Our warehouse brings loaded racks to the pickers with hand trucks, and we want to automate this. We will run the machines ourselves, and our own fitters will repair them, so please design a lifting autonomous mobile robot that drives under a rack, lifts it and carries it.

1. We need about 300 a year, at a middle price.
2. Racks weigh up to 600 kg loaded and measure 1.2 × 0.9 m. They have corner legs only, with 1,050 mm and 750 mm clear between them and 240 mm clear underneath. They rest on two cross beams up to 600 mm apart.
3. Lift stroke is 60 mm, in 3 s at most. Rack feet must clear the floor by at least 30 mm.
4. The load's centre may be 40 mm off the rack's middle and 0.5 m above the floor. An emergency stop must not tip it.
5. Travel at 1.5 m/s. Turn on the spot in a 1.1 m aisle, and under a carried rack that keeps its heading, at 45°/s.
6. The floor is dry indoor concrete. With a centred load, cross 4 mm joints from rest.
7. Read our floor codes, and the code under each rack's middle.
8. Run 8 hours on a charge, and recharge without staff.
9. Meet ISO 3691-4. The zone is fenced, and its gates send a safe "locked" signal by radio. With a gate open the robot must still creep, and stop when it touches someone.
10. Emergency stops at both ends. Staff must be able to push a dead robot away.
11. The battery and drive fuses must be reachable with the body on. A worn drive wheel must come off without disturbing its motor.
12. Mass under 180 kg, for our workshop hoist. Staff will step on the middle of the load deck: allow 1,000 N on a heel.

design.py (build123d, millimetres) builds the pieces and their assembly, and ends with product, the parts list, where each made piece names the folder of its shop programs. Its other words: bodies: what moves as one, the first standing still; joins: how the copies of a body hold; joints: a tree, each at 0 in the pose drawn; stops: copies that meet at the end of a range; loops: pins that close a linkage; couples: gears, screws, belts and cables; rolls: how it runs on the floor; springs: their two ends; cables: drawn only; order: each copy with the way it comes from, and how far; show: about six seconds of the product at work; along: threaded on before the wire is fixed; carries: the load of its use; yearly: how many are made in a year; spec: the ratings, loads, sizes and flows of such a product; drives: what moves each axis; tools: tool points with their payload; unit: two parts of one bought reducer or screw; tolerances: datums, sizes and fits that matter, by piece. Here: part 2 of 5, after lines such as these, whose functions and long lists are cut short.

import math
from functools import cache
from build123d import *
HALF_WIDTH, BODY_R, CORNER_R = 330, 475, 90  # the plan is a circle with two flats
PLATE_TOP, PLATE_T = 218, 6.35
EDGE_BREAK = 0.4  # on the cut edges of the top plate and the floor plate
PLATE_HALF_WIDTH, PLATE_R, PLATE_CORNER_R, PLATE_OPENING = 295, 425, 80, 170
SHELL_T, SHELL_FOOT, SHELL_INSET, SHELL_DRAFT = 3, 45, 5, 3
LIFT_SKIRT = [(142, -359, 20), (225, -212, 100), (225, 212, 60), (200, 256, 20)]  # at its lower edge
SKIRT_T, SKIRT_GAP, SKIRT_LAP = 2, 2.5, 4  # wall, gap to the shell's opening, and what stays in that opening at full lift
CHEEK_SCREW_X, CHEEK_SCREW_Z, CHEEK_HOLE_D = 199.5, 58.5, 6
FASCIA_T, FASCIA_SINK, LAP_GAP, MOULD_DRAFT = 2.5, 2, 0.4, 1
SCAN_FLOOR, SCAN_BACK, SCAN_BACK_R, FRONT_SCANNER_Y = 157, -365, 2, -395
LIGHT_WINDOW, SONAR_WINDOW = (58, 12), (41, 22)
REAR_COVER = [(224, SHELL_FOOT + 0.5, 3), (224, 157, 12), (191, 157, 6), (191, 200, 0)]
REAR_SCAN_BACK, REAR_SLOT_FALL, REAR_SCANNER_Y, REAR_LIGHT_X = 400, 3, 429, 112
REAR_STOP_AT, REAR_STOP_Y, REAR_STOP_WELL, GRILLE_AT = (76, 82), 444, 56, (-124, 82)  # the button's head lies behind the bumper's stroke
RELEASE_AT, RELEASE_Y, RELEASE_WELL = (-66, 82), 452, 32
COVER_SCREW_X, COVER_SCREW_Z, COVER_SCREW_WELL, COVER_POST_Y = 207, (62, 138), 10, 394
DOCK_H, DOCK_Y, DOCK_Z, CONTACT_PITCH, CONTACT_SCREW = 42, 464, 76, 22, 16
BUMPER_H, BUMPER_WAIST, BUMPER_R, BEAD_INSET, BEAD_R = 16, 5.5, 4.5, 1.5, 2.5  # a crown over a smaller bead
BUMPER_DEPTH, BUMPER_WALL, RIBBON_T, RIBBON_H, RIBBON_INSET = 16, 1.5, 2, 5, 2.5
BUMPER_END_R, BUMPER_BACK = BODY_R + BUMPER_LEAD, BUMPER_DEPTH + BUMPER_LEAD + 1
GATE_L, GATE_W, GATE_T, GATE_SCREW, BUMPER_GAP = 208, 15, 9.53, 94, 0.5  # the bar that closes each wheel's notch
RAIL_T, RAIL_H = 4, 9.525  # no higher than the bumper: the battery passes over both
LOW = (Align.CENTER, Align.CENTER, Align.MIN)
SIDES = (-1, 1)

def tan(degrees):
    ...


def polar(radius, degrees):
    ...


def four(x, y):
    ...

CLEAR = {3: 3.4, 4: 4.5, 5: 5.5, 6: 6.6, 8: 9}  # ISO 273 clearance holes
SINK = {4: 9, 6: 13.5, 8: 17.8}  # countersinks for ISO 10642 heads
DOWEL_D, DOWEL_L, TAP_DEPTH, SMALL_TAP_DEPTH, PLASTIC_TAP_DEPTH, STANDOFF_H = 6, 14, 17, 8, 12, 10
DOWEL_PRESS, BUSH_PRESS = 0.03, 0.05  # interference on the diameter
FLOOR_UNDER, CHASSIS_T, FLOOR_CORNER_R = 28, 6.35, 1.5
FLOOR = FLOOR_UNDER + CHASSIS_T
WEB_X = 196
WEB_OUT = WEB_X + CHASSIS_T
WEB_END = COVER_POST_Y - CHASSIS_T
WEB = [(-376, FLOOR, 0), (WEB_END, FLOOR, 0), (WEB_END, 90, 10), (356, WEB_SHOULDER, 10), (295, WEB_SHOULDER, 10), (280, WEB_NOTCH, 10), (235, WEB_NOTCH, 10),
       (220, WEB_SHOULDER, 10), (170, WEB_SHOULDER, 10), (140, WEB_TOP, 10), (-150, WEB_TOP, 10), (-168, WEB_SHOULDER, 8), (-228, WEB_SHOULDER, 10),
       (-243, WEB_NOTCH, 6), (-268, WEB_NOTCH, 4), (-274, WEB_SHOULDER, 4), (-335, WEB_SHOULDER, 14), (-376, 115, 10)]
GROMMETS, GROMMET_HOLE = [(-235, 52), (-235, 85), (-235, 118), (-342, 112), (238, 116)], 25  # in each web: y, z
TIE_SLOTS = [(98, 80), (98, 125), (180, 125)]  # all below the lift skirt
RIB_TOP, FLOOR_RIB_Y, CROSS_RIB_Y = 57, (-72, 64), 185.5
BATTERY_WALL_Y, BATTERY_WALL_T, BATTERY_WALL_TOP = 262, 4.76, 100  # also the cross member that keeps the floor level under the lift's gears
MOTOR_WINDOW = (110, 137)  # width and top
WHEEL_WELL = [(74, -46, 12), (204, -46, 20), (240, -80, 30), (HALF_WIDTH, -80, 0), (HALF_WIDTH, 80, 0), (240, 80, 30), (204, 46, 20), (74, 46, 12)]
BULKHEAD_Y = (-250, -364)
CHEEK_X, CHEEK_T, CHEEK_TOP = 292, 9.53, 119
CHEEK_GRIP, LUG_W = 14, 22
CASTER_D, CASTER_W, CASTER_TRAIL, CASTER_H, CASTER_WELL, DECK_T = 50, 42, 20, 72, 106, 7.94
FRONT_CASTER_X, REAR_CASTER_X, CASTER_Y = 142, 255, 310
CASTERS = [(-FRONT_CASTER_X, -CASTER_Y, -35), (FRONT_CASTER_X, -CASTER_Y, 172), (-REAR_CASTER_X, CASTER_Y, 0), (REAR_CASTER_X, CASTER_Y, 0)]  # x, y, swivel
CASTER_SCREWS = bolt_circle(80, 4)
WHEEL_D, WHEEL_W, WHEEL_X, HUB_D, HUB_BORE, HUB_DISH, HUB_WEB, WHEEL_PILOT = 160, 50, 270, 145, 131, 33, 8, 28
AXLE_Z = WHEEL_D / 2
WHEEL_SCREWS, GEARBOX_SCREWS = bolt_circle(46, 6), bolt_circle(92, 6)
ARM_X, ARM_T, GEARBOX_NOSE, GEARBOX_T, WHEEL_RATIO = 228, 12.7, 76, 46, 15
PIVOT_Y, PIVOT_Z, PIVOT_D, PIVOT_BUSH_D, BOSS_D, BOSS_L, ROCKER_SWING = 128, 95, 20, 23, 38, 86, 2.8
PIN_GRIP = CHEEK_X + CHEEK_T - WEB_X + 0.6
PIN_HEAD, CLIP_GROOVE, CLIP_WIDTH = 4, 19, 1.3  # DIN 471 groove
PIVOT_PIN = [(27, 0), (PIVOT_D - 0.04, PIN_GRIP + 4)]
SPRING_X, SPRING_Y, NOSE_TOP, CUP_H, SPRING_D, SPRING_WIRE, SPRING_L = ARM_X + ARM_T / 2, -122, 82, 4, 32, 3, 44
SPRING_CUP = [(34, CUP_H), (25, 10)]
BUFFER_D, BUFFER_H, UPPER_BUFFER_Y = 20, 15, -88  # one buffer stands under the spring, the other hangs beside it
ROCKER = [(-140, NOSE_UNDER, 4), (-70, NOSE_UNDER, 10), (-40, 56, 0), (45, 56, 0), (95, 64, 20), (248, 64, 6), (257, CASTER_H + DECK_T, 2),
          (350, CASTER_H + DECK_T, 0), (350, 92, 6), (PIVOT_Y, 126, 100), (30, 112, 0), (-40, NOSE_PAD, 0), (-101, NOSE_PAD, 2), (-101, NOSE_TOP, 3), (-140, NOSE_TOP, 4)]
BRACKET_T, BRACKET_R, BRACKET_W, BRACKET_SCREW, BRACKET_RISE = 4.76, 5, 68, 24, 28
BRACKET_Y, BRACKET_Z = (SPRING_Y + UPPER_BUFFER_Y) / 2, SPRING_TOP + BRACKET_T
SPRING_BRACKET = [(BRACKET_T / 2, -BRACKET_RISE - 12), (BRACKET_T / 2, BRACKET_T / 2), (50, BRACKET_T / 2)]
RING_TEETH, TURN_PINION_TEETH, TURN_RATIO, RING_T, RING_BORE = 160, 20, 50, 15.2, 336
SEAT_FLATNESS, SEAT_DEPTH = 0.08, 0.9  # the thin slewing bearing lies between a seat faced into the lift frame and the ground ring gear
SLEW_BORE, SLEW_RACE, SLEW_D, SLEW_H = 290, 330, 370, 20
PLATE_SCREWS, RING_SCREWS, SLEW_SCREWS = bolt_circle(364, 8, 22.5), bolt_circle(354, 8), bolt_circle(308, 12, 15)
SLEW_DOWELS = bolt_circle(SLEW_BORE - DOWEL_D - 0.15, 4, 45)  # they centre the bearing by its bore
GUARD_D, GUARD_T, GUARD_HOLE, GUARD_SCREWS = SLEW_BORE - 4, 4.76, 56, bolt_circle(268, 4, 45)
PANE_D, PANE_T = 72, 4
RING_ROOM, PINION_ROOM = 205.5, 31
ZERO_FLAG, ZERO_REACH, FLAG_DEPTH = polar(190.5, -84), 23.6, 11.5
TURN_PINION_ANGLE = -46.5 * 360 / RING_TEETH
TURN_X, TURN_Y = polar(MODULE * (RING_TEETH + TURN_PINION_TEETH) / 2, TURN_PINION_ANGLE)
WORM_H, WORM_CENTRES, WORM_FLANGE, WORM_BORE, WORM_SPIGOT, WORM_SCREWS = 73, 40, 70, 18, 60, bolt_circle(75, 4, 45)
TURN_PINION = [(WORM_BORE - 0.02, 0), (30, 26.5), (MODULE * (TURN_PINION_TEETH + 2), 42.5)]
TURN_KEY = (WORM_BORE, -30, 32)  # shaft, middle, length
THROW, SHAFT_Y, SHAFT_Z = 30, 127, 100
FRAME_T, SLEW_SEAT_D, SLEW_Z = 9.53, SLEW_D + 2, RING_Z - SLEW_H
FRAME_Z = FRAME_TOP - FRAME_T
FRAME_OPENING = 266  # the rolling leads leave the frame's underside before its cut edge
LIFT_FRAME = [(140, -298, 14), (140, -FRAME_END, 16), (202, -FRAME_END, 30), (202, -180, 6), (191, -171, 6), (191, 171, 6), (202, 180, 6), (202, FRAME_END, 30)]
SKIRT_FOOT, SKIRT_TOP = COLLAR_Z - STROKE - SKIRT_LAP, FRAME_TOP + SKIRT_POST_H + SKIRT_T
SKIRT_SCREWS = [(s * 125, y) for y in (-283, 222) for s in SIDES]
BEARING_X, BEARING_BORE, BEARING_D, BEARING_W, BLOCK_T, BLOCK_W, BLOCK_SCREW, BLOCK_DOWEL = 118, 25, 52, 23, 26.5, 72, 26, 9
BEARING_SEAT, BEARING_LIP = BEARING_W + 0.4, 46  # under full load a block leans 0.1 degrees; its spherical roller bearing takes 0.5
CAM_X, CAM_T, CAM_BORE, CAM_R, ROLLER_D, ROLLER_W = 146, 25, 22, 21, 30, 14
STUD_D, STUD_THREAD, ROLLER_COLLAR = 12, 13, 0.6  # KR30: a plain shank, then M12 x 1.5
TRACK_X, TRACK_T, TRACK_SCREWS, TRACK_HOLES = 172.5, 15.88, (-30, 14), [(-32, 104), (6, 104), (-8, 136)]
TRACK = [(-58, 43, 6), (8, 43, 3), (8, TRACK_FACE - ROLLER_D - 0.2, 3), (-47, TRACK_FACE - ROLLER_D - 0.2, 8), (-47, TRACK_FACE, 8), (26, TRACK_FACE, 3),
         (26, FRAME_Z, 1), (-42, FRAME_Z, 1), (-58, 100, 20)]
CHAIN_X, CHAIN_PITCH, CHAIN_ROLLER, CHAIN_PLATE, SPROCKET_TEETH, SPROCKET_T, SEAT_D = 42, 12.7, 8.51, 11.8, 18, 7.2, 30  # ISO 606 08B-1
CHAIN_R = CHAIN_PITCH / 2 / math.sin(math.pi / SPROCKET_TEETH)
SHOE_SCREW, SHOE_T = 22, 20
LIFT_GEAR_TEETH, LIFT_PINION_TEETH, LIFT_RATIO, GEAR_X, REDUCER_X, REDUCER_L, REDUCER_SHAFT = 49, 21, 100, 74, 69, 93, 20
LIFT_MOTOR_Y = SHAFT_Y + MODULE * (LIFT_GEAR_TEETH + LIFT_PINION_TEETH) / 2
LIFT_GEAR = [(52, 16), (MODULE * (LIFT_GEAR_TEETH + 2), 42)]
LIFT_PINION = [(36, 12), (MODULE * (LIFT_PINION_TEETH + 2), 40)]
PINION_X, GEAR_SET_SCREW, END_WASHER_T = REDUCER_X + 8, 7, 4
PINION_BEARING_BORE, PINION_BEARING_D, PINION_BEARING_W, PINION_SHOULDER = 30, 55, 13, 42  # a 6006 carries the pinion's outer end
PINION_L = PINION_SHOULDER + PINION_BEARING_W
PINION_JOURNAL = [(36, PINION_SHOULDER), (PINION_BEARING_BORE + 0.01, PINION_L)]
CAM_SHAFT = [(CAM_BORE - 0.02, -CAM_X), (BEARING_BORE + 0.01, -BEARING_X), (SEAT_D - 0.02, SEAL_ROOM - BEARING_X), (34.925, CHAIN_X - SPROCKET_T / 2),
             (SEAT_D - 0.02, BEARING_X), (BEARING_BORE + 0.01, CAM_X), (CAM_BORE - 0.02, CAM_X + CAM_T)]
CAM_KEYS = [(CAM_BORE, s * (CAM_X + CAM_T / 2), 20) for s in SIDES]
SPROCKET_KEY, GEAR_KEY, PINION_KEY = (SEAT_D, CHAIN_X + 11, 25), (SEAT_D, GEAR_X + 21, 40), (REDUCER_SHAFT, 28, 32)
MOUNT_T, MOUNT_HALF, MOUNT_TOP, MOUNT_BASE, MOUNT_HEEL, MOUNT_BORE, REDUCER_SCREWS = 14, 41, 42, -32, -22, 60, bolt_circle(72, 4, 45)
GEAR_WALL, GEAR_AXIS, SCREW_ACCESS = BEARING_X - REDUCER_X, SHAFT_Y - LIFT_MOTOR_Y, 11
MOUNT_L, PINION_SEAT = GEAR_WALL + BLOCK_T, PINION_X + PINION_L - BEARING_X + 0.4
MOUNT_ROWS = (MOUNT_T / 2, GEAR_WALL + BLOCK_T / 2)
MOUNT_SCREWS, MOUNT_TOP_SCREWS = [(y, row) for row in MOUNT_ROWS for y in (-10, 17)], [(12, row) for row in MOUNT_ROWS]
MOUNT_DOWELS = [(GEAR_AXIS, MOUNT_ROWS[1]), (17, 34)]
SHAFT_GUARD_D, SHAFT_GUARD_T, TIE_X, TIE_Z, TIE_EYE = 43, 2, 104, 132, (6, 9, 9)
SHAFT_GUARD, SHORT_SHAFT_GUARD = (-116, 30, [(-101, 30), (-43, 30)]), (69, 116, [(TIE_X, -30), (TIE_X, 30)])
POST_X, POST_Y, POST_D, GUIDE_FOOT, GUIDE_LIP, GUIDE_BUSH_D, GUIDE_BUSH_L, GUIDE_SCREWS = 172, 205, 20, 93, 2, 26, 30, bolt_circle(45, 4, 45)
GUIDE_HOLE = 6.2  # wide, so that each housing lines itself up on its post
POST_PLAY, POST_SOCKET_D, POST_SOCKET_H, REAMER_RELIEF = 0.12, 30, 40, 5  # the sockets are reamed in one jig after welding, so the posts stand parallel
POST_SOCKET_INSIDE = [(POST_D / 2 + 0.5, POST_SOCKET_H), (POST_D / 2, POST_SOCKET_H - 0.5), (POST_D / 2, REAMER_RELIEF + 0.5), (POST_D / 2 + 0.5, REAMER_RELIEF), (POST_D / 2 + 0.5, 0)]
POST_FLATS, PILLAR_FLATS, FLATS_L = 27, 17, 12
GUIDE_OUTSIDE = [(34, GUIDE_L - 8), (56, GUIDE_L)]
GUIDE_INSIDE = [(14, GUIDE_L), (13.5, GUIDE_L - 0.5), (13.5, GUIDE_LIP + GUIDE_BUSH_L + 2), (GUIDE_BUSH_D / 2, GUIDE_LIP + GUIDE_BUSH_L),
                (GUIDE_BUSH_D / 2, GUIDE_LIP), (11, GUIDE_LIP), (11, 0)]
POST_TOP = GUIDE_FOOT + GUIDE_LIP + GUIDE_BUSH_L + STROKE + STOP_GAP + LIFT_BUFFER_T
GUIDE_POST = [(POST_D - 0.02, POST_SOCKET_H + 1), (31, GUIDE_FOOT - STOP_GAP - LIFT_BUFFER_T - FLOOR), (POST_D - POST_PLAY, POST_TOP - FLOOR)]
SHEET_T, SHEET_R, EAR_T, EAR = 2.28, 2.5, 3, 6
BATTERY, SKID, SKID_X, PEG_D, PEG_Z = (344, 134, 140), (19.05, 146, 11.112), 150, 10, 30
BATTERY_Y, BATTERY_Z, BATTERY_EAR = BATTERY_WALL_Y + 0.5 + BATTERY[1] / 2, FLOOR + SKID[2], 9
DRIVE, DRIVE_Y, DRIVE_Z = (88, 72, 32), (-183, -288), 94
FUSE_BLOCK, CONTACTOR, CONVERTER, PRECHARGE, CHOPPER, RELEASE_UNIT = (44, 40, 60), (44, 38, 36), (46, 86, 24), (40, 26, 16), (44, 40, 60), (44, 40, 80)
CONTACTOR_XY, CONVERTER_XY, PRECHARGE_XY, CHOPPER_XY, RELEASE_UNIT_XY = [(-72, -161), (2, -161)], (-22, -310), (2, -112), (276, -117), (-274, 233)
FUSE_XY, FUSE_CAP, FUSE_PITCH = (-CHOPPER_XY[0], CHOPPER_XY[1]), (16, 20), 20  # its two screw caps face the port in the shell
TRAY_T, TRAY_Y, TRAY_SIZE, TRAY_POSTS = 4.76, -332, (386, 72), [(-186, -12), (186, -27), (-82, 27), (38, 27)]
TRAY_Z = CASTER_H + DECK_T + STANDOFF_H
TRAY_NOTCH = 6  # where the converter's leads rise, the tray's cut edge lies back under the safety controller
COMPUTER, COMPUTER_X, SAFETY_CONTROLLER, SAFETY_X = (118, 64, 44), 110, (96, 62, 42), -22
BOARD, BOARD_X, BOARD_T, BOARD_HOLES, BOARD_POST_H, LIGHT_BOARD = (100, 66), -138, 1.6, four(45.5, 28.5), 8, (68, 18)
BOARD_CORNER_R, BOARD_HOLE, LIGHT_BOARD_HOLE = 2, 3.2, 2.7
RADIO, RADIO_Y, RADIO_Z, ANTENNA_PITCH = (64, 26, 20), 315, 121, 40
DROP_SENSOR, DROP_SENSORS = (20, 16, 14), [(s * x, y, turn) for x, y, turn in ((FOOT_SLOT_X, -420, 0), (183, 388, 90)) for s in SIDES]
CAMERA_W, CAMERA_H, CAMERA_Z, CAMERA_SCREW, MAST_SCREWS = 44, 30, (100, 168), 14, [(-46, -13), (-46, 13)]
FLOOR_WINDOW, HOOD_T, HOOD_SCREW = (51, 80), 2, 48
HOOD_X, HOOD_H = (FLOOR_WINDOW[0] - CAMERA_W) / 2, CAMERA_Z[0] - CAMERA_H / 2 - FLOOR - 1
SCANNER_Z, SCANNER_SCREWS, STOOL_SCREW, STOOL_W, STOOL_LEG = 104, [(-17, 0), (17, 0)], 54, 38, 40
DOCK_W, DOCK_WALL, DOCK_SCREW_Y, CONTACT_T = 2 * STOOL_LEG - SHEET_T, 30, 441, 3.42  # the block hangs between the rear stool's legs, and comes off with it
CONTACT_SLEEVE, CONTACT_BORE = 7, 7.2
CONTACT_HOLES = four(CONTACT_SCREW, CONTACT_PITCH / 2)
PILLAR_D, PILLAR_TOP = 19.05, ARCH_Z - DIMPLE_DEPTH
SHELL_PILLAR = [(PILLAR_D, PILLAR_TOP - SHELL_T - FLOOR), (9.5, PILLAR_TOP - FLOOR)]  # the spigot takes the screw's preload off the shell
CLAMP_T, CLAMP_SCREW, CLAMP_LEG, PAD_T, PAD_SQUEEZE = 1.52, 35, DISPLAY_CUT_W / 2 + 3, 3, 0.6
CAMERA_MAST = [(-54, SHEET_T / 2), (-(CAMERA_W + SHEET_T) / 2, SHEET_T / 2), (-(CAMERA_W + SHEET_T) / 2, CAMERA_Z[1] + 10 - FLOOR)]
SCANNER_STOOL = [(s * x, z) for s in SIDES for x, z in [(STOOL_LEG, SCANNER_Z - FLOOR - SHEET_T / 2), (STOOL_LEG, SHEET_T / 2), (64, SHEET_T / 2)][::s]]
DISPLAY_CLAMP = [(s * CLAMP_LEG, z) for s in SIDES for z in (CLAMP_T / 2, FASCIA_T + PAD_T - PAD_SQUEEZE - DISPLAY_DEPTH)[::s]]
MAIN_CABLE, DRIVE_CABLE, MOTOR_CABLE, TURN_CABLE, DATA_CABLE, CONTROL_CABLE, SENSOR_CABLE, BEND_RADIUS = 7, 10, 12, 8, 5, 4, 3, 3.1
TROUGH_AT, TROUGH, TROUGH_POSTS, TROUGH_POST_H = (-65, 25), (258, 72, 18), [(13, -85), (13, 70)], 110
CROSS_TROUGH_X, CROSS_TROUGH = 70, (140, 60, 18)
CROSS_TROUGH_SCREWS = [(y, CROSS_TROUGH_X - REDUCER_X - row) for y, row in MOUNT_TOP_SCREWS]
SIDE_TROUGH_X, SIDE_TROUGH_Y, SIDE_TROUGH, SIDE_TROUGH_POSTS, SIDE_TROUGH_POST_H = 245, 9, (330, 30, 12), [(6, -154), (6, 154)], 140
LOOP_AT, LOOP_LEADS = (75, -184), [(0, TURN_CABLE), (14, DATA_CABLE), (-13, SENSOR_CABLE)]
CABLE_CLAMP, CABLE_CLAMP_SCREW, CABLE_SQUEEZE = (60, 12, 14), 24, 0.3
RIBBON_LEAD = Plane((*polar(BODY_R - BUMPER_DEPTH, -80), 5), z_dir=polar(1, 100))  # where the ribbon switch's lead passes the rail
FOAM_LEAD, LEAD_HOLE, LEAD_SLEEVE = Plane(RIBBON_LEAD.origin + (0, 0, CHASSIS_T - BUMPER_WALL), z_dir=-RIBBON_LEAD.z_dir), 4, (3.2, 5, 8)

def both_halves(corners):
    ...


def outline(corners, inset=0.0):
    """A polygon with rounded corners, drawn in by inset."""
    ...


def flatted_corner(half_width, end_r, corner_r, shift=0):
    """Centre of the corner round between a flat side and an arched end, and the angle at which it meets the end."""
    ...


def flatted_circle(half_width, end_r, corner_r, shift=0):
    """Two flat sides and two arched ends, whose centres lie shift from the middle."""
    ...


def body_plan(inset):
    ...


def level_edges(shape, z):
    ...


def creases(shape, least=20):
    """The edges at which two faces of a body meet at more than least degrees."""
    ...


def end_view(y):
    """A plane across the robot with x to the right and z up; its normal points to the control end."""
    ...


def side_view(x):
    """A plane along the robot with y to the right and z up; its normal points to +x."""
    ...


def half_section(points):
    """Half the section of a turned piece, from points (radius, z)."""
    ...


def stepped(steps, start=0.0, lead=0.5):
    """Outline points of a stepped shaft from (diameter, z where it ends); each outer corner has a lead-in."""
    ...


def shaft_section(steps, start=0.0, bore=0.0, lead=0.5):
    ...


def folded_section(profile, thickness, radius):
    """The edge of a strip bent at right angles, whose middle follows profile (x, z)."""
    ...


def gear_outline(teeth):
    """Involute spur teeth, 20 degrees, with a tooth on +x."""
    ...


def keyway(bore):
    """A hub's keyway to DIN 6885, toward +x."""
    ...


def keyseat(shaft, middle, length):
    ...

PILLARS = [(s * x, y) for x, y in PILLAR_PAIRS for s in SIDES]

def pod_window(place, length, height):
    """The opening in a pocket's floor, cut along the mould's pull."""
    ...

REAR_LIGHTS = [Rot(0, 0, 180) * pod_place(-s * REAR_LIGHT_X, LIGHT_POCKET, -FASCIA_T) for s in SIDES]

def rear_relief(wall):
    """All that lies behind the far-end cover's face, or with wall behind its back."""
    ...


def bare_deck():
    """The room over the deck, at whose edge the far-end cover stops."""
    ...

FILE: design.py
def rear_outline():
    """The cover's outline with the dock window and the vents, drawn along the mould's pull."""
    with BuildPart() as part:
        with BuildSketch(end_view(WEB_END)):
            add(outline(both_halves(REAR_COVER)))
            with Locations((0, DOCK_Z)):
                RectangleRounded(DOCK_W + 2, DOCK_H + 2, 1.5, mode=Mode.SUBTRACT)
            with Locations(GRILLE_AT), GridLocations(0, 8, 1, 5):
                SlotOverall(56, 3.5, mode=Mode.SUBTRACT)
        extrude(amount=-100)
        add(bare_deck(), mode=Mode.SUBTRACT)
    return part.part


@cache
def rear_blank():
    """The cover with its face still full."""
    with BuildPart() as part:
        add(rear_outline())
        add(rear_relief(FASCIA_T), mode=Mode.SUBTRACT)
        for y, points, diameter in ((REAR_STOP_Y, [REAR_STOP_AT], 16.4), (RELEASE_Y, [RELEASE_AT], 16.4),
                                    (COVER_POST_Y, [(s * COVER_SCREW_X, z) for s in SIDES for z in COVER_SCREW_Z], 5)):
            with BuildSketch(end_view(y)), Locations(points):
                Circle(diameter / 2)
            extrude(amount=FASCIA_T + 1, both=True, mode=Mode.SUBTRACT)
        add([pod_window(place, *LIGHT_WINDOW) for place in REAR_LIGHTS], mode=Mode.SUBTRACT)
        notch = [(28.5, REAR_SCAN_BACK - 5, 0), (27, REAR_SCANNER_Y + 27.5, 26)]  # the cover slides in round the scanner's head
        extrude(Pos(0, 0, SCAN_FLOOR - 7) * outline(both_halves(notch)), 21.6, dir=(0, 0, 1), mode=Mode.SUBTRACT)
    return part.part


def make_rear_cover():
    with BuildPart() as part:
        add(rear_blank())
        add(rear_relief(0), mode=Mode.INTERSECT)
    return part.part


BUMPER_END = end_view(-GATE_L / 2 - BUMPER_GAP)
RIBBON_Z = (BUMPER_WAIST + BUMPER_H - RIBBON_H) / 2


def bumper_plan(inset):
    return flatted_circle(HALF_WIDTH - inset, BUMPER_END_R - inset, CORNER_R - inset)


def edge_band(outer, inner):
    """A band round one end of the robot, between two plans."""
    with BuildSketch() as sketch:
        add(outer)
        add(inner, mode=Mode.SUBTRACT)
        split(bisect_by=BUMPER_END, keep=Keep.TOP)
    return sketch.sketch


def bumper_section(back):
    """Inset to the right, as far as back; height up."""
    return outline([(BEAD_INSET, 0, BEAD_R), (back, 0, 0), (back, BUMPER_H, 0), (0, BUMPER_H, BUMPER_R), (0, BUMPER_WAIST + 2.5, 3),
                    (BEAD_INSET + 1.5, BUMPER_WAIST, 0.5), (BEAD_INSET, BUMPER_WAIST - 1.5, 2)])


def bumper_hollow(back):
    """The room inside the bumper's skin, as far as the inset back; the crown bears on the ribbon switch."""
    low, high, bead = BUMPER_WALL, BUMPER_H - BUMPER_WALL, BEAD_INSET + 1.5 + BUMPER_WALL
    return outline([(bead, low, 0), (back, low, 0), (back, high, 0), (RIBBON_INSET, high, 1.2), (RIBBON_INSET, BUMPER_WAIST + 2.2, 1), (bead, BUMPER_WAIST + 0.7, 1)])


def round_the_end(section):
    """A section run round one end of the robot's plan."""
    centre, angle = flatted_corner(HALF_WIDTH, BUMPER_END_R, CORNER_R)
    flank = end_view(-centre.Y) * Pos(-HALF_WIDTH, 0) * section
    with BuildPart() as part:
        revolve(Rot(0, 0, angle) * (end_view(0) * Pos(-BUMPER_END_R, 0) * section), Axis.Z, 180 - 2 * angle)
        corner = revolve(flank, Axis(-centre, (0, 0, 1)), angle)
        side = extrude(flank, centre.Y + BUMPER_END.origin.Y, dir=(0, 1, 0))
        mirror([corner, side], Plane.YZ)
    return part.part


def make_bumper():
    """A thin skin, open toward the rail; it covers the floor plate's edge."""
    with BuildPart() as part:
        add(round_the_end(bumper_section(BUMPER_BACK) - bumper_hollow(BUMPER_BACK)))
        extrude(body_plan(BUMPER_DEPTH), 2 * BUMPER_H, both=True, mode=Mode.SUBTRACT)
    return part.part


def make_bumper_foam():
    """Holds the ribbon switch behind the crown, and gives half its depth over the bumper's stroke."""
    with BuildPart() as part:
        extrude(edge_band(bumper_plan(RIBBON_INSET + RIBBON_T), body_plan(BUMPER_DEPTH)), BUMPER_H - 2 * BUMPER_WALL, dir=(0, 0, 1))
        with Locations(FOAM_LEAD):
            Hole(LEAD_HOLE / 2, BUMPER_BACK)
    return part.part


def make_side_bumper():
    """Beside a drive wheel, where the flank never moves sideways; it comes off with the wheel gate."""
    with BuildPart() as part:
        extrude(bumper_section(BUMPER_DEPTH) - bumper_hollow(BUMPER_DEPTH - BUMPER_WALL), GATE_L / 2, both=True)
    return part.part


def make_top_plate():
    with BuildPart() as part:
        extrude(flatted_circle(PLATE_HALF_WIDTH, PLATE_R, PLATE_CORNER_R), PLATE_T, dir=(0, 0, 1))
        Hole(PLATE_OPENING / 2)
        chamfer(part.edges().filter_by(Plane.XY), EDGE_BREAK)
        with Locations([(x, y, PLATE_T) for x, y in PLATE_SCREWS]):
            CounterSinkHole(CLEAR[8] / 2, SINK[8] / 2, counter_sink_angle=90)
    return part.part


# ---------------------------------------------------------------- places of the cased units
def along_x(side, x, y, z):
    """On the left (-1) or right (1) side, with z pointing outward and y up."""
    return Plane((side * x, y, z), x_dir=(0, side, 0), z_dir=(side, 0, 0)).location


def ears(case, places):
    """Where the screws of cased units bear."""
    return [place * Pos(s * (case[0] / 2 + EAR), 0, EAR_T) for place in places for s in SIDES]


DRIVES = [along_x(s, WEB_OUT, y, DRIVE_Z) * Rot(0, 0, 90 * s) for s in SIDES for y in DRIVE_Y]
SOUNDER_AT, RADIO_AT = (along_x(s, WEB_OUT, RADIO_Y, RADIO_Z) for s in SIDES)
RELEASE_UNIT_AT, PRECHARGE_AT, *CONTACTORS = (Pos(x, y, FLOOR) for x, y in (RELEASE_UNIT_XY, PRECHARGE_XY, *CONTACTOR_XY))
CONVERTER_AT, FUSE_AT, CHOPPER_AT = (Pos(x, y, FLOOR) * Rot(0, 0, 90) for x, y in (CONVERTER_XY, FUSE_XY, CHOPPER_XY))
COMPUTER_AT, SAFETY_AT = (Pos(x, TRAY_Y, TRAY_Z + TRAY_T) for x in (COMPUTER_X, SAFETY_X))
BATTERY_AT = Pos(0, BATTERY_Y, BATTERY_Z)
DROPS = [Pos(x, y, FLOOR) * Rot(0, 0, turn) for x, y, turn in DROP_SENSORS]
WEB_EARS = ears(DRIVE, DRIVES) + ears(RADIO, [SOUNDER_AT, RADIO_AT])
FLOOR_EARS = [*ears(FUSE_BLOCK, [FUSE_AT]), *ears(CONVERTER, [CONVERTER_AT]), *ears(CONTACTOR, CONTACTORS), *ears(DROP_SENSOR, DROPS),
              *ears(PRECHARGE, [PRECHARGE_AT]), *ears(CHOPPER, [CHOPPER_AT]), *ears(RELEASE_UNIT, [RELEASE_UNIT_AT])]
TRAY_EARS = ears(COMPUTER, [COMPUTER_AT]) + ears(SAFETY_CONTROLLER, [SAFETY_AT])

BLOCKS = four(BEARING_X + BLOCK_T / 2, SHAFT_Y)  # the last is the lift motor mount's outer wall
BLOCK_BOLTS = [(x, y + s * BLOCK_SCREW) for x, y in BLOCKS for s in SIDES]
MOUNT_BOLTS = [(REDUCER_X + row, LIFT_MOTOR_Y + y) for y, row in MOUNT_SCREWS]
SHOE_BOLTS = [(CHAIN_X, s * SHOE_SCREW) for s in SIDES]
POSTS = four(POST_X, POST_Y)
BUFFERS = [(s * SPRING_X, SPRING_Y) for s in SIDES]
GATE_X = HALF_WIDTH - BUMPER_DEPTH - GATE_W / 2
GATE_BOLTS = four(GATE_X, GATE_SCREW)
DOCK_SCREWS = [along_x(s, DOCK_W / 2, DOCK_SCREW_Y - DOCK_Y, t * CONTACT_PITCH / 2) for s in SIDES for t in SIDES]
FLOOR_BOLTS = BLOCK_BOLTS + MOUNT_BOLTS + POSTS + PILLARS
DOWELS = [(x, y + s * BLOCK_DOWEL) for x, y in BLOCKS[:3] for s in SIDES] + [(REDUCER_X + row, LIFT_MOTOR_Y + y) for y, row in MOUNT_DOWELS]
STOOL_BOLTS = [(s * STOOL_SCREW, y) for y in (FRONT_SCANNER_Y, REAR_SCANNER_Y) for s in SIDES]
TROUGH_BOLTS = [(TROUGH_AT[0] + x, TROUGH_AT[1] + y) for x, y in TROUGH_POSTS]
SIDE_TROUGH_BOLTS = [(s * (SIDE_TROUGH_X + x), SIDE_TROUGH_Y + y) for s in SIDES for x, y in SIDE_TROUGH_POSTS]
SHAFT_GUARD_BOLTS = [(x, y - SHAFT_Y) for x, y in SHAFT_GUARD[2] + SHORT_SHAFT_GUARD[2]]
TRACK_BOLTS = [(x, y + dy) for x, y in four(TRACK_X + TRACK_T / 2, SHAFT_Y) for dy in TRACK_SCREWS]
GUIDE_BOLTS = [(x + dx, y + dy) for x, y in POSTS for dx, dy in GUIDE_SCREWS]
HOOD_BOLTS = [(HOOD_X, s * HOOD_SCREW) for s in SIDES]
LOOP_BOLTS = [(LOOP_AT[0] + s * CABLE_CLAMP_SCREW, LOOP_AT[1]) for s in SIDES]
LIFT_SWITCHES = [(SHAFT_Y - 29, 49), (SHAFT_Y - 52, 98)]  # y, z: the first sees a track's jaw when it is down, the second loses its back in the last 5 mm up


# ---------------------------------------------------------------- welded chassis
def make_floor_plate():
    """It lies underside up, as it is drilled."""
    def turned_over(points):
        return Locations([(x, -y, CHASSIS_T) for x, y, *_ in points])

    with BuildPart() as part:
        with BuildSketch():
            add(body_plan(BUMPER_DEPTH))
            with PolarLocations(0, 2):
                add(outline(WHEEL_WELL), mode=Mode.SUBTRACT)  # open to the side, so that the wheel can be drawn off
            with Locations((HOOD_X, 0)):
                RectangleRounded(*FLOOR_WINDOW, 3, mode=Mode.SUBTRACT)  # the lower camera sees 80 x 125 of the ground through here
            for s in SIDES:  # the rear casters swing with the rockers; the rail bridges each well's outer side
                with Locations((s * REAR_CASTER_X, -CASTER_Y)):
                    SlotOverall(CASTER_WELL + 8, CASTER_WELL, rotation=90, mode=Mode.SUBTRACT)
                    Rectangle(70, CASTER_WELL, rotation=s * 55, align=(Align.CENTER, Align.MAX), mode=Mode.SUBTRACT)
        extrude(amount=CHASSIS_T)
        fillet(creases(part).filter_by(Axis.Z), FLOOR_CORNER_R)
        with turned_over(CASTERS[:2]):
            Hole(CASTER_WELL / 2)
        chamfer(part.edges().filter_by(Plane.XY), EDGE_BREAK)
        for points, diameter in ((DROP_SENSORS, 11), (DOWELS, DOWEL_D - DOWEL_PRESS), (BUFFERS + GATE_BOLTS, 6),
                                 (STOOL_BOLTS + MAST_SCREWS + TROUGH_BOLTS + SIDE_TROUGH_BOLTS, 5),
                                 ([e.position for e in FLOOR_EARS] + HOOD_BOLTS + LOOP_BOLTS + SHAFT_GUARD_BOLTS, 4)):
            with turned_over(points):
                CounterSinkHole(diameter / 2, diameter / 2 + EDGE_BREAK, counter_sink_angle=90)
        with turned_over(FLOOR_BOLTS + SHOE_BOLTS):
            CounterSinkHole(CLEAR[8] / 2, SINK[8] / 2, counter_sink_angle=90)
    return part.part


def make_wheel_gate():
    with BuildPart() as part:
        with BuildSketch():
            RectangleRounded(GATE_W, GATE_L, 1)
        extrude(amount=GATE_T)
        with GridLocations(0, 2 * GATE_SCREW, 1, 2):
            Hole(CLEAR[6] / 2)
    return part.part


def make_side_web():
    with BuildPart() as part:
        with BuildSketch():
            add(outline(WEB))
            RectangleRounded(MOTOR_WINDOW[0], 2 * MOTOR_WINDOW[1], 12, mode=Mode.SUBTRACT)  # the wheel's gearbox swings in this arch
            with Locations((CROSS_RIB_Y - CHASSIS_T / 2, FLOOR)):
                Rectangle(CHASSIS_T + 0.3, 2 * (RIB_TOP - FLOOR) + 0.4, mode=Mode.SUBTRACT)
            with Locations((318, 78)):
                RectangleRounded(76, 48, 14, mode=Mode.SUBTRACT)
            with Locations(TIE_SLOTS):
                SlotOverall(10, 5, mode=Mode.SUBTRACT)  # for cable ties
        extrude(amount=CHASSIS_T)
        for points, diameter in (([(PIVOT_Y, PIVOT_Z)], PIVOT_D), (GROMMETS, GROMMET_HOLE), (LIFT_SWITCHES, 8),
                                 ([(BRACKET_Y + s * BRACKET_SCREW, BRACKET_Z + BRACKET_RISE) for s in SIDES], 6),
                                 ([(e.position.Y, e.position.Z) for e in WEB_EARS if e.position.X > 0], 4)):
            with Locations(points):
                Hole(diameter / 2)
    return part.part


def rib(length, top):
    with BuildPart() as part:
        Box(length, top - FLOOR, CHASSIS_T, align=(Align.CENTER, Align.MIN, Align.MIN))
    return part.part


def make_cross_rib():
    return rib(2 * CHEEK_X, RIB_TOP)


def make_floor_rib():
    return rib(2 * WEB_X, RIB_TOP - 3)


def make_outrigger():
    return rib(CHEEK_X - WEB_OUT, RIB_TOP)


def make_battery_stop():
    return rib(60, BATTERY_Z + 15)


def make_battery_wall():
    with BuildPart() as part:
        Box(2 * WEB_X, BATTERY_WALL_TOP - FLOOR, BATTERY_WALL_T, align=(Align.CENTER, Align.MIN, Align.MIN))
        with Locations((0, SKID[2] + PEG_Z)), GridLocations(2 * SKID_X, 0, 2, 1):
            Hole(PEG_D / 2 + 0.75)
    return part.part


def make_battery_skid():
    with BuildPart() as part:
        with Locations((0, BATTERY_EAR)):
            Box(*SKID, align=(Align.CENTER, Align.MAX, Align.MIN))
        Hole(3)
    return part.part


def make_bulkhead():
    with BuildPart() as part:
        add(rib(2 * WEB_X, CASTER_H))
        with BuildSketch():
            with Locations((0, (CASTER_H - FLOOR) / 2)), GridLocations(80, 0, 2, 1):
                SlotOverall(60, 20)  # cable ways
        extrude(amount=CHASSIS_T, mode=Mode.SUBTRACT)
    return part.part


def make_caster_deck():
    with BuildPart() as part:
        with BuildSketch():
            with Locations((0, BULKHEAD_Y[0] + CASTER_Y)):
                Rectangle(2 * WEB_X, BULKHEAD_Y[0] - BULKHEAD_Y[1] + CHASSIS_T, align=(Align.CENTER, Align.MAX))
            with Locations((-22, 0)):
                RectangleRounded(100, 84, 15, mode=Mode.SUBTRACT)
        extrude(amount=DECK_T)
        with GridLocations(2 * FRONT_CASTER_X, 0, 2, 1), Locations(CASTER_SCREWS):
            Hole(CLEAR[8] / 2)
        with Locations((0, TRAY_Y + CASTER_Y)), Locations(TRAY_POSTS):
            Hole(2)
    return part.part


def make_pivot_cheek():
    front, back = PIVOT_Y - BOSS_D / 2, PIVOT_Y + BOSS_D / 2
    with BuildPart() as part:
        extrude(outline([(front, FLOOR, 0), (CROSS_RIB_Y, FLOOR, 0), (CROSS_RIB_Y, 62, 10), (back, CHEEK_TOP, 18), (front, CHEEK_TOP, 14)]), CHEEK_T, dir=(0, 0, 1))
        with Locations((PIVOT_Y, PIVOT_Z)):
            Hole(PIVOT_D / 2)
        with Locations(Plane((PIVOT_Y, CHEEK_TOP, CHEEK_T / 2), z_dir=(0, 1, 0))):
            Hole(2.5, CHEEK_TOP - PIVOT_Z)  # a set screw keeps the pin from turning
    return part.part


def lug(heights, thread):
    top = max(heights) + 8 - FLOOR
    with BuildPart() as part:
        extrude(outline(both_halves([(LUG_W / 2, 0, 0), (LUG_W / 2, top, 4)])), CHASSIS_T, dir=(0, 0, 1))
        with Locations([(0, z - FLOOR) for z in heights]):
            Hole(thread / 2)
    return part.part


def make_shell_lug():
    return lug([CHEEK_SCREW_Z], 3)


def make_cover_post():
    """It stands against the end of a side web, clear of the battery's way out."""
    return lug(COVER_SCREW_Z, 4)


def make_bumper_rail():
    with BuildPart() as part:
        extrude(edge_band(body_plan(BUMPER_DEPTH), body_plan(BUMPER_DEPTH + RAIL_T)), RAIL_H, dir=(0, 0, 1))
        with Locations(RIBBON_LEAD):
            Hole(LEAD_SLEEVE[1] / 2, 2 * RAIL_T)
    return part.part


def spanner_flats(across):
    """What is milled off the foot of a round post."""
    with BuildPart() as part:
        with GridLocations(across + 10, 0, 2, 1):
            Box(10, 2 * across, FLATS_L, align=LOW)
    return part.part


def make_shell_pillar():
    with BuildPart() as part:
        revolve(shaft_section(SHELL_PILLAR), Axis.Z)
        add(spanner_flats(PILLAR_FLATS), mode=Mode.SUBTRACT)
        Hole(4, 18)
        with Locations((0, 0, PILLAR_TOP - FLOOR)):
            Hole(2.5, 14)
    return part.part

# ---------------------------------------------------------------- rockers and drive wheels
def rocker_outline():
    with BuildSketch() as sketch:
        add(outline(ROCKER))
        with Locations((0, AXLE_Z)):
            Circle(55)
        fillet([v for v in sketch.vertices() if abs(math.hypot(v.X, v.Y - AXLE_Z) - 55) < 0.01], 10)
        with Locations((PIVOT_Y, PIVOT_Z)):
            Circle(BOSS_D / 2 + 0.15, mode=Mode.SUBTRACT)
    return sketch.sketch


def make_rocker_arm():
    with BuildPart() as part:
        extrude(rocker_outline(), ARM_T, dir=(0, 0, 1))
        with Locations((0, AXLE_Z, ARM_T)):
            CounterSinkHole(GEARBOX_NOSE / 2, GEARBOX_NOSE / 2 + 0.5, counter_sink_angle=90)
            with Locations(GEARBOX_SCREWS):
                Hole(CLEAR[6] / 2)
        with Locations(Plane((SPRING_Y, NOSE_TOP, ARM_T / 2), z_dir=(0, 1, 0))):
            Hole(3, 9)
    return part.part


def make_pivot_boss():
    with BuildPart() as part:
        revolve(shaft_section([(BOSS_D, BOSS_L)], bore=PIVOT_BUSH_D), Axis.Z)
    return part.part


def make_caster_shelf():
    with BuildPart() as part:
        Cylinder(51, DECK_T, align=LOW)
        with Locations(CASTER_SCREWS):
            Hole(CLEAR[8] / 2)
    return part.part


def make_pivot_pin():
    with BuildPart() as part:
        revolve(shaft_section(PIVOT_PIN, -PIN_HEAD), Axis.Z)
        with BuildSketch(Plane.XY.offset(PIN_GRIP)):
            Circle(PIVOT_D)
            Circle(CLIP_GROOVE / 2, mode=Mode.SUBTRACT)
        extrude(amount=CLIP_WIDTH, mode=Mode.SUBTRACT)
    return part.part


def make_spring_cup():
    with BuildPart() as part:
        revolve(shaft_section(SPRING_CUP), Axis.Z)
        Hole(CLEAR[6] / 2)
    return part.part


def make_rocker_spring():
    with BuildPart() as part:
        Cylinder(SPRING_D / 2, SPRING_L, align=LOW)
        Hole(SPRING_D / 2 - SPRING_WIRE)
    return part.part


def make_spring_bracket():
    with BuildPart() as part:
        extrude(folded_section(SPRING_BRACKET, BRACKET_T, BRACKET_R), BRACKET_W / 2, both=True)
        with Locations((SPRING_X - WEB_OUT, 0)), GridLocations(0, UPPER_BUFFER_Y - SPRING_Y, 1, 2):
            Hole(3, 10)
        with Locations([Plane.YZ.location * Pos(s * BRACKET_SCREW, -BRACKET_RISE) for s in SIDES]):
            Hole(CLEAR[6] / 2, 10)
    return part.part


HUB_DISH_SIDE = [(HUB_BORE / 2 + 1, 0), (HUB_BORE / 2, 1), (HUB_BORE / 2, HUB_DISH - 3), (HUB_BORE / 2 - 3, HUB_DISH),
                 (WHEEL_PILOT / 2 + 0.5, HUB_DISH), (WHEEL_PILOT / 2, HUB_DISH + 0.5), (WHEEL_PILOT / 2, HUB_DISH + HUB_WEB)]
HUB_OUTER_SIDE = [(HUB_BORE / 2 + 1, WHEEL_W), (HUB_BORE / 2, WHEEL_W - 1), (HUB_BORE / 2, HUB_DISH + HUB_WEB + 3), (HUB_BORE / 2 - 3, HUB_DISH + HUB_WEB)]


def make_wheel_hub():
    with BuildPart() as part:
        revolve(half_section([(HUB_D / 2, 0), (HUB_D / 2, WHEEL_W), *HUB_OUTER_SIDE, *HUB_DISH_SIDE[::-1]]), Axis.Z)
        with Locations(WHEEL_SCREWS):
            Hole(CLEAR[8] / 2)
    return part.part


def make_tyre():
    with BuildPart() as part:
        r, draft = WHEEL_D / 2, WHEEL_W / 2 * tan(MOULD_DRAFT)
        revolve(Plane.XZ * outline([(HUB_D / 2, 0, 0), (r - draft, 0, 3), (r, WHEEL_W / 2, 0), (r - draft, WHEEL_W, 3), (HUB_D / 2, WHEEL_W, 0)]), Axis.Z)
    return part.part


# ---------------------------------------------------------------- lift
FOOT = FLOOR - SHAFT_Z
BEARING_BLOCK = both_halves([(BLOCK_W / 2, FOOT, 1), (BLOCK_W / 2, 35, 26)])
LIFT_MOTOR_MOUNT = [(GEAR_AXIS - BLOCK_W / 2, FOOT, 1), (MOUNT_HEEL - 21, FOOT, 1), (MOUNT_HEEL - 21, -38, 10), (MOUNT_HEEL, -38, 10), (MOUNT_HEEL, FOOT, 1),  # over the cross rib
                    (27, FOOT, 1), (27, -42, 10), (MOUNT_HALF, -36, 4), (MOUNT_HALF, MOUNT_TOP, 20), (GEAR_AXIS - BLOCK_W / 2, MOUNT_TOP, 20)]


def foot_holes(points, thickness):
    return Locations([Plane((x, FOOT, thickness / 2), z_dir=(0, -1, 0)) for x in points])


def make_bearing_block():
    with BuildPart() as part:
        extrude(outline(BEARING_BLOCK), BLOCK_T, dir=(0, 0, 1))
        with Locations(Rot(180, 0, 0)):
            CounterSinkHole(BEARING_D / 2, BEARING_D / 2 + 0.5, BEARING_SEAT, 90)  # H7 seat of a sealed 22205, with end play
        Hole(BEARING_LIP / 2)
        with foot_holes((-BLOCK_SCREW, BLOCK_SCREW), BLOCK_T):
            Hole(4, TAP_DEPTH)
        with foot_holes((-BLOCK_DOWEL, BLOCK_DOWEL), BLOCK_T):
            Hole(DOWEL_D / 2 + 0.015, 10)
    return part.part


def make_lift_motor_mount():
    """Its three seats are bored in one set-up, so the tooth force stays in this block and the weldment has no say in the centre distance."""
    with BuildPart() as part:
        extrude(outline(LIFT_MOTOR_MOUNT), MOUNT_L, dir=(0, 0, 1))
        with Locations((-MOUNT_HALF, 0)):  # room for the cam shaft
            Box(200, 200, GEAR_WALL, align=(Align.MAX, Align.CENTER, Align.MIN), mode=Mode.SUBTRACT)
        for floor, end in ((MOUNT_BASE, 2 * MOUNT_HALF), (FOOT, MOUNT_HEEL)):  # room for the pinion, and for the gear
            with BuildSketch(end_view(floor)), Locations((end, MOUNT_T)):
                RectangleRounded(200, GEAR_WALL - MOUNT_T, 9.525, align=(Align.MAX, Align.MIN))
            extrude(amount=-200, mode=Mode.SUBTRACT)
        for x, z, diameter, depth in ((0, 0, MOUNT_BORE, MOUNT_T), (0, GEAR_WALL, PINION_BEARING_D, PINION_SEAT), (GEAR_AXIS, GEAR_WALL, BEARING_D, BEARING_SEAT)):
            with Locations((x, 0, z)):
                Cylinder(diameter / 2, depth, align=LOW, mode=Mode.SUBTRACT)
                Cone(diameter / 2 + 0.5, diameter / 2, 0.5, align=LOW, mode=Mode.SUBTRACT)
                Hole(BEARING_LIP / 2)
        with Locations(REDUCER_SCREWS):
            Hole(CLEAR[6] / 2)
            with Locations((0, 0, MOUNT_L)):
                Hole(SCREW_ACCESS / 2, BLOCK_T)
        with foot_holes((GEAR_AXIS - BLOCK_SCREW, GEAR_AXIS + BLOCK_SCREW), 2 * MOUNT_ROWS[1]):
            Hole(4, TAP_DEPTH)
        for points, y, diameter, depth in ((MOUNT_SCREWS, FOOT, 8, TAP_DEPTH), (MOUNT_DOWELS, FOOT, DOWEL_D + 0.03, 10), (MOUNT_TOP_SCREWS, MOUNT_TOP, 4, SMALL_TAP_DEPTH)):
            with Locations([Plane((x, y, row), z_dir=(0, y, 0)) for x, row in points]):
                Hole(diameter / 2, depth)
    return part.part


def make_cam_shaft():
    """Front and rear are one piece; the front one leaves the gear's keyseat empty."""
    with BuildPart() as part:
        revolve(shaft_section(CAM_SHAFT, -CAM_X - CAM_T), Axis.Z)
        for key in (*CAM_KEYS, SPROCKET_KEY, GEAR_KEY):
            extrude(keyseat(*key), 10, mode=Mode.SUBTRACT)
    return part.part


def cam_outline():
    nose_r = 13
    angle = math.degrees(math.acos((CAM_R - nose_r) / THROW))
    (ax, ay), (bx, by) = polar(CAM_R, angle), polar(nose_r, angle)
    with BuildSketch() as sketch:
        with BuildLine():
            ThreePointArc((ax, ay), (-CAM_R, 0), (ax, -ay))
            Line((ax, -ay), (THROW + bx, -by))
            ThreePointArc((THROW + bx, -by), (THROW + nose_r, 0), (THROW + bx, by))
            Line((THROW + bx, by), (ax, ay))
        make_face()
    return sketch.sketch


def make_lift_cam():
    with BuildPart() as part:
        extrude(cam_outline(), CAM_T, dir=(0, 0, 1))
        with Locations(Rot(180, 0, 0)):
            CounterSinkHole(CAM_BORE / 2, CAM_BORE / 2 + 0.4, counter_sink_angle=90)
        extrude(keyway(CAM_BORE), CAM_T, mode=Mode.SUBTRACT)
        with Locations((THROW, 0)):
            Hole(STUD_D / 2)  # for the stud of a KR30 roller: reamed H7 on the roller's side, M12 x 1.5 behind
        with Locations(Plane((-CAM_R, 0, CAM_T / 2), z_dir=(-1, 0, 0))):
            Hole(3, 12)
    return part.part


def make_cam_track():
    with BuildPart() as part:
        extrude(outline(TRACK), TRACK_T, dir=(0, 0, 1))
        with Locations(TRACK_HOLES):  # for the milling fixture
            Hole(CLEAR[6] / 2)
        with Locations([Plane((y, FRAME_Z, TRACK_T / 2), z_dir=(0, 1, 0)) for y in TRACK_SCREWS]):
            Hole(4, 15)
    return part.part


def keyed_gear(steps, teeth, bore):
    (hub, hub_end), (_, end) = steps
    with BuildPart() as part:
        Cylinder(hub / 2, hub_end, align=LOW)
        extrude(Pos(0, 0, hub_end) * gear_outline(teeth), end - hub_end, dir=(0, 0, 1))
        with Locations(Rot(180, 0, 0)):
            CounterSinkHole(bore / 2, bore / 2 + 0.5, counter_sink_angle=90)
        extrude(keyway(bore), end, mode=Mode.SUBTRACT)
    return part.part


def make_lift_gear():
    with BuildPart() as part:
        add(keyed_gear(LIFT_GEAR, LIFT_GEAR_TEETH, SEAT_D))
        with Locations(Plane((-LIFT_GEAR[0][0] / 2, 0, GEAR_SET_SCREW), z_dir=(-1, 0, 0))):
            Hole(3, 13)
    return part.part


def make_lift_pinion():
    with BuildPart() as part:
        add(keyed_gear(LIFT_PINION, LIFT_PINION_TEETH, REDUCER_SHAFT))
        revolve(shaft_section(PINION_JOURNAL, LIFT_PINION[1][1] - 1, REDUCER_SHAFT), Axis.Z)
        extrude(keyway(REDUCER_SHAFT), PINION_L, mode=Mode.SUBTRACT)
    return part.part


def shaft_guard(start, end, feet):
    height = SHAFT_Z - FLOOR
    with BuildPart() as part:
        for x, y in feet:
            reach = abs(y)
            with BuildSketch(Plane((x, 0, 0), x_dir=(0, y, 0), z_dir=(y, 0, 0))):
                add(outline([(0, 0, 0), (reach + EAR, 0, 0), (reach + EAR, EAR_T, 0), (reach - EAR, EAR_T, 1), (10, height, 0), (0, height, 0)]))
            extrude(amount=5, both=True)
        with Locations(side_view((start + end) / 2).location * Pos(0, height)):
            Cylinder(SHAFT_GUARD_D / 2, end - start)
            Hole(SHAFT_GUARD_D / 2 - SHAFT_GUARD_T)
        with Locations((math.copysign(TIE_X, start), 0, TIE_Z - DATA_CABLE / 2 - TIE_EYE[2] / 2 - FLOOR)):
            Box(*TIE_EYE)
            Box(TIE_EYE[0], 5, 3, mode=Mode.SUBTRACT)
        with Locations(feet):
            Hole(CLEAR[4] / 2)
    return part.part


def make_shaft_guard():
    return shaft_guard(*SHAFT_GUARD)


def make_short_shaft_guard():
    return shaft_guard(*SHORT_SHAFT_GUARD)


def make_chain_shoe():
    """Carries the slack run of the chain; shims under it take up wear."""
    top = SHAFT_Z - CHAIN_R - CHAIN_PLATE / 2 - FLOOR
    with BuildPart() as part:
        extrude(outline(both_halves([(50, 0, 0), (50, top - 6, 2), (32, top, 30)])), SHOE_T, dir=(0, 0, 1))
        with Locations([Plane((s * SHOE_SCREW, 0, SHOE_T / 2), z_dir=(0, -1, 0)) for s in SIDES]):
            Hole(4)
    return part.part


def make_post_socket():
    with BuildPart() as part:
        revolve(half_section(stepped([(POST_SOCKET_D, POST_SOCKET_H)]) + POST_SOCKET_INSIDE), Axis.Z)
    return part.part


def make_guide_post():
    with BuildPart() as part:
        revolve(shaft_section(GUIDE_POST), Axis.Z)
        add(Pos(0, 0, POST_SOCKET_H + 0.5) * spanner_flats(POST_FLATS), mode=Mode.SUBTRACT)
        with Locations((0, 0, 0), (0, 0, POST_TOP - FLOOR)):
            Hole(4, TAP_DEPTH)
    return part.part


def make_guide_housing():
    with BuildPart() as part:
        revolve(half_section(stepped(GUIDE_OUTSIDE) + GUIDE_INSIDE), Axis.Z)
        with Locations(GUIDE_SCREWS):
            Hole(2.5)
    return part.part


def make_lift_frame():
    with BuildPart() as part:
        with BuildSketch():
            add(outline(both_halves(LIFT_FRAME)))
            Circle(FRAME_OPENING / 2, mode=Mode.SUBTRACT)
            with PolarLocations(SLEW_BORE / 2 - 3, len(GUARD_SCREWS), 45):
                SlotOverall(30, 14)  # ears for the centre guard and the dowels
        extrude(amount=FRAME_T)
        with Locations((0, 0, FRAME_T)):
            Hole(SLEW_SEAT_D / 2, SEAT_DEPTH)
        for points, diameter in ((SLEW_SCREWS, 6), ([ZERO_FLAG], 8), (TRACK_BOLTS, CLEAR[8]), (POSTS, 27), (GUIDE_BOLTS, GUIDE_HOLE),
                                 (GUARD_SCREWS + SKIRT_SCREWS + LOOP_BOLTS, 4), ([(TURN_X + x, TURN_Y + y) for x, y in WORM_SCREWS], CLEAR[6]),
                                 ([(TURN_X, TURN_Y)], WORM_SPIGOT), (SLEW_DOWELS, DOWEL_D - DOWEL_PRESS)):  # the last two fix the gears' centre distance
            with Locations(points):
                Hole(diameter / 2)
    return part.part


def skirt_body(wall, bottom):
    """The lift skirt's outside as one solid, or with wall the room inside it."""
    top = SKIRT_TOP - wall
    with BuildPart() as part:
        loft([Pos(0, 0, z) * outline(both_halves(LIFT_SKIRT), wall + (z - SKIRT_FOOT) * tan(SHELL_DRAFT)) for z in (bottom, top)], ruled=True)
        fillet(level_edges(part, top), 4 - wall)
    return part.part


def gear_opening():
    with BuildSketch() as sketch:
        Circle(RING_ROOM)
        with Locations((TURN_X, TURN_Y)), Locations(Rot(0, 0, TURN_PINION_ANGLE + 180)):
            Circle(PINION_ROOM)
        fillet([v for v in sketch.vertices() if v.Y < TURN_Y / 2], 5)
    return sketch.sketch


def make_lift_skirt():
    """A smooth hood that rides on the frame and fills the shell's opening over the whole stroke. Taken off, it leaves a hatch over the plugs."""
    with BuildPart() as part:
        add(skirt_body(0, SKIRT_FOOT))
        add(skirt_body(SKIRT_T, SKIRT_FOOT - 1), mode=Mode.SUBTRACT)
        extrude(gear_opening(), PLATE_TOP, dir=(0, 0, 1), mode=Mode.SUBTRACT)
        with Locations([(x, y, SKIRT_TOP) for x, y in SKIRT_SCREWS]):
            Hole(CLEAR[5] / 2)
    return part.part


def make_cable_clamp():
    length, width, height = CABLE_CLAMP
    with BuildPart() as part:
        with BuildSketch():
            RectangleRounded(length, width, 3)
        extrude(amount=height)
        with BuildSketch(Plane.XZ):
            for x, d in LOOP_LEADS:
                with Locations((x, 0)):
                    SlotOverall(2 * (d - CABLE_SQUEEZE), d, rotation=90)
        extrude(amount=width, both=True, mode=Mode.SUBTRACT)
        with GridLocations(2 * CABLE_CLAMP_SCREW, 0, 2, 1):
            Hole(CLEAR[4] / 2)
    return part.part


# ---------------------------------------------------------------- turntable
def make_ring_gear():
    with BuildPart() as part:
        extrude(gear_outline(RING_TEETH), RING_T, dir=(0, 0, 1))
        Hole(RING_BORE / 2)
        with Locations([(x, y, RING_T) for x, y in RING_SCREWS]):
            CounterSinkHole(CLEAR[6] / 2, SINK[6] / 2, counter_sink_angle=90)
        with Locations(PLATE_SCREWS):
            Hole(4)
        with Locations(ZERO_FLAG):
            Hole(2, FLAG_DEPTH)
    return part.part


def make_centre_guard():
    """Closes the slewing bearing just under the plate's opening; the upper camera looks through its pane."""
    with BuildPart() as part:
        Cylinder(GUARD_D / 2, GUARD_T, align=LOW)
        Hole(GUARD_HOLE / 2)
        with Locations(GUARD_SCREWS):
            Hole(CLEAR[5] / 2)
    return part.part


def make_camera_window():
    with BuildPart() as part:
        Cylinder(PANE_D / 2, PANE_T, align=LOW)
    return part.part


def make_turn_pinion():
    with BuildPart() as part:
        (shank, _), (neck, neck_end), (_, top) = TURN_PINION
        revolve(half_section([(0, 1 - WORM_H), *stepped(TURN_PINION[:2], 1 - WORM_H)[:-2], (neck / 2, neck_end), (0, neck_end)]), Axis.Z)
        extrude(Pos(0, 0, neck_end) * gear_outline(TURN_PINION_TEETH), top - neck_end, dir=(0, 0, 1))
        extrude(keyseat(*TURN_KEY), shank, mode=Mode.SUBTRACT)
        with Locations((0, 0, 1 - WORM_H)):
            Hole(3, 16)
    return part.part


# ---------------------------------------------------------------- trays, brackets and dock contacts
def make_camera_mast():
    with BuildPart() as part:
        extrude(folded_section(CAMERA_MAST, SHEET_T, SHEET_R), CAMERA_W / 2, both=True)
        with Locations(MAST_SCREWS):
            Hole(CLEAR[5] / 2, 5)
        with Locations([Plane.YZ.location * Pos(s * CAMERA_SCREW, z - FLOOR) for s in SIDES for z in CAMERA_Z]):
            Hole(CLEAR[4] / 2)
    return part.part


def make_camera_hood():
    """Keeps fingers and grit that come in at the floor's window from the chain; the mast closes its open side."""
    with BuildPart() as part:
        with BuildSketch(), Locations((HOOD_X, 0)):
            SlotCenterToCenter(2 * HOOD_SCREW, 2 * EAR, rotation=90)
        extrude(amount=EAR_T)
        for wall, mode in ((HOOD_T, Mode.ADD), (0, Mode.SUBTRACT)):
            for x, z, (width, length) in ((HOOD_X, 0, FLOOR_WINDOW), (0, HOOD_H, (CAMERA_W, CAMERA_W + 8))):
                with BuildSketch(Plane.XY.offset(z)), Locations((x, 0)):
                    RectangleRounded(width + 2 * wall, length + 2 * wall, 1 + wall)
            loft(ruled=True, mode=mode)
        with Locations((-CAMERA_W / 2, 0)):
            Box(4 * HOOD_T, CAMERA_W + 1.5, 3 * HOOD_H, mode=Mode.SUBTRACT)
        with Locations(HOOD_BOLTS):
            Hole(CLEAR[4] / 2)
    return part.part


def make_scanner_stool():
    with BuildPart() as part:
        extrude(folded_section(SCANNER_STOOL, SHEET_T, SHEET_R), STOOL_W / 2, both=True)
        with GridLocations(2 * STOOL_SCREW, 0, 2, 1):
            Hole(3.25)
        with Locations(SCANNER_SCREWS):
            Hole(CLEAR[4] / 2)
        with Locations(Plane.YZ.location * Pos(DOCK_SCREW_Y - REAR_SCANNER_Y, DOCK_Z - FLOOR)), GridLocations(0, CONTACT_PITCH, 1, 2):
            Hole(CLEAR[4] / 2)  # for the contact block; the front stool leaves them empty
    return part.part


def trough_profile(size):
    _, width, lip = size
    return [(s * width / 2, z) for s in SIDES for z in (CLAMP_T / 2, lip)[::s]]


def trough(size, screws, ties):
    length, width, _ = size
    with BuildPart() as part:
        extrude(folded_section(trough_profile(size), CLAMP_T, SHEET_R), length / 2, both=True)
        with Locations(screws):
            Hole(CLEAR[5] / 2)
        with BuildSketch(), GridLocations(width - 20, (length - 44) / (ties - 1), 2, ties):
            SlotOverall(8, 3, rotation=90)  # a pair for each cable tie
        extrude(amount=CLAMP_T, mode=Mode.SUBTRACT)
    return part.part


def make_cable_trough():
    return trough(TROUGH, TROUGH_POSTS, 4)


def make_cross_trough():
    return trough(CROSS_TROUGH, CROSS_TROUGH_SCREWS, 2)


def make_side_trough():
    return trough(SIDE_TROUGH, SIDE_TROUGH_POSTS, 4)


def make_display_clamp():
    with BuildPart() as part:
        extrude(folded_section(DISPLAY_CLAMP, CLAMP_T, SHEET_R), 15, both=True)
        with GridLocations(2 * CLAMP_SCREW, 0, 2, 1):
            Hole(CLEAR[4] / 2)
    return part.part


def make_electronics_tray():
    with BuildPart() as part:
        with BuildSketch():
            RectangleRounded(*TRAY_SIZE, 4)
            with Locations((SAFETY_X, TRAY_SIZE[1] / 2)):
                RectangleRounded(SAFETY_CONTROLLER[0], 2 * TRAY_NOTCH, 4, mode=Mode.SUBTRACT)
        extrude(amount=TRAY_T)
        with Locations(TRAY_POSTS):
            Hole(CLEAR[4] / 2)
        with Locations([(e.position.X, 0) for e in TRAY_EARS]):
            Hole(2)
        with Locations((BOARD_X, 0)), Locations(BOARD_HOLES):
            Hole(1.5)
    return part.part


def make_interface_board():
    with BuildPart() as part:
        with BuildSketch():
            RectangleRounded(*BOARD, BOARD_CORNER_R)
            with Locations(BOARD_HOLES):
                Circle(BOARD_HOLE / 2, mode=Mode.SUBTRACT)
        extrude(amount=BOARD_T)
    return part.part


def make_contact_block():
    with BuildPart() as part:
        Box(DOCK_W, DOCK_WALL, DOCK_H, align=(Align.CENTER, Align.MAX, Align.CENTER))
        with Locations(DOCK_SCREWS):
            Hole(2, PLASTIC_TAP_DEPTH)
        with Locations(Plane.XZ), Locations(CONTACT_HOLES):
            Hole(CONTACT_BORE / 2)  # brass sleeves carry the current and the screws' preload
    return part.part


def make_charge_contact():
    with BuildPart() as part:
        with BuildSketch():
            RectangleRounded(52, 16, 2)
        extrude(amount=CONTACT_T)
        with Locations((0, 0, CONTACT_T)), GridLocations(2 * CONTACT_SCREW, 0, 2, 1):
            CounterSinkHole(CLEAR[4] / 2, SINK[4] / 2, counter_sink_angle=90)
    return part.part
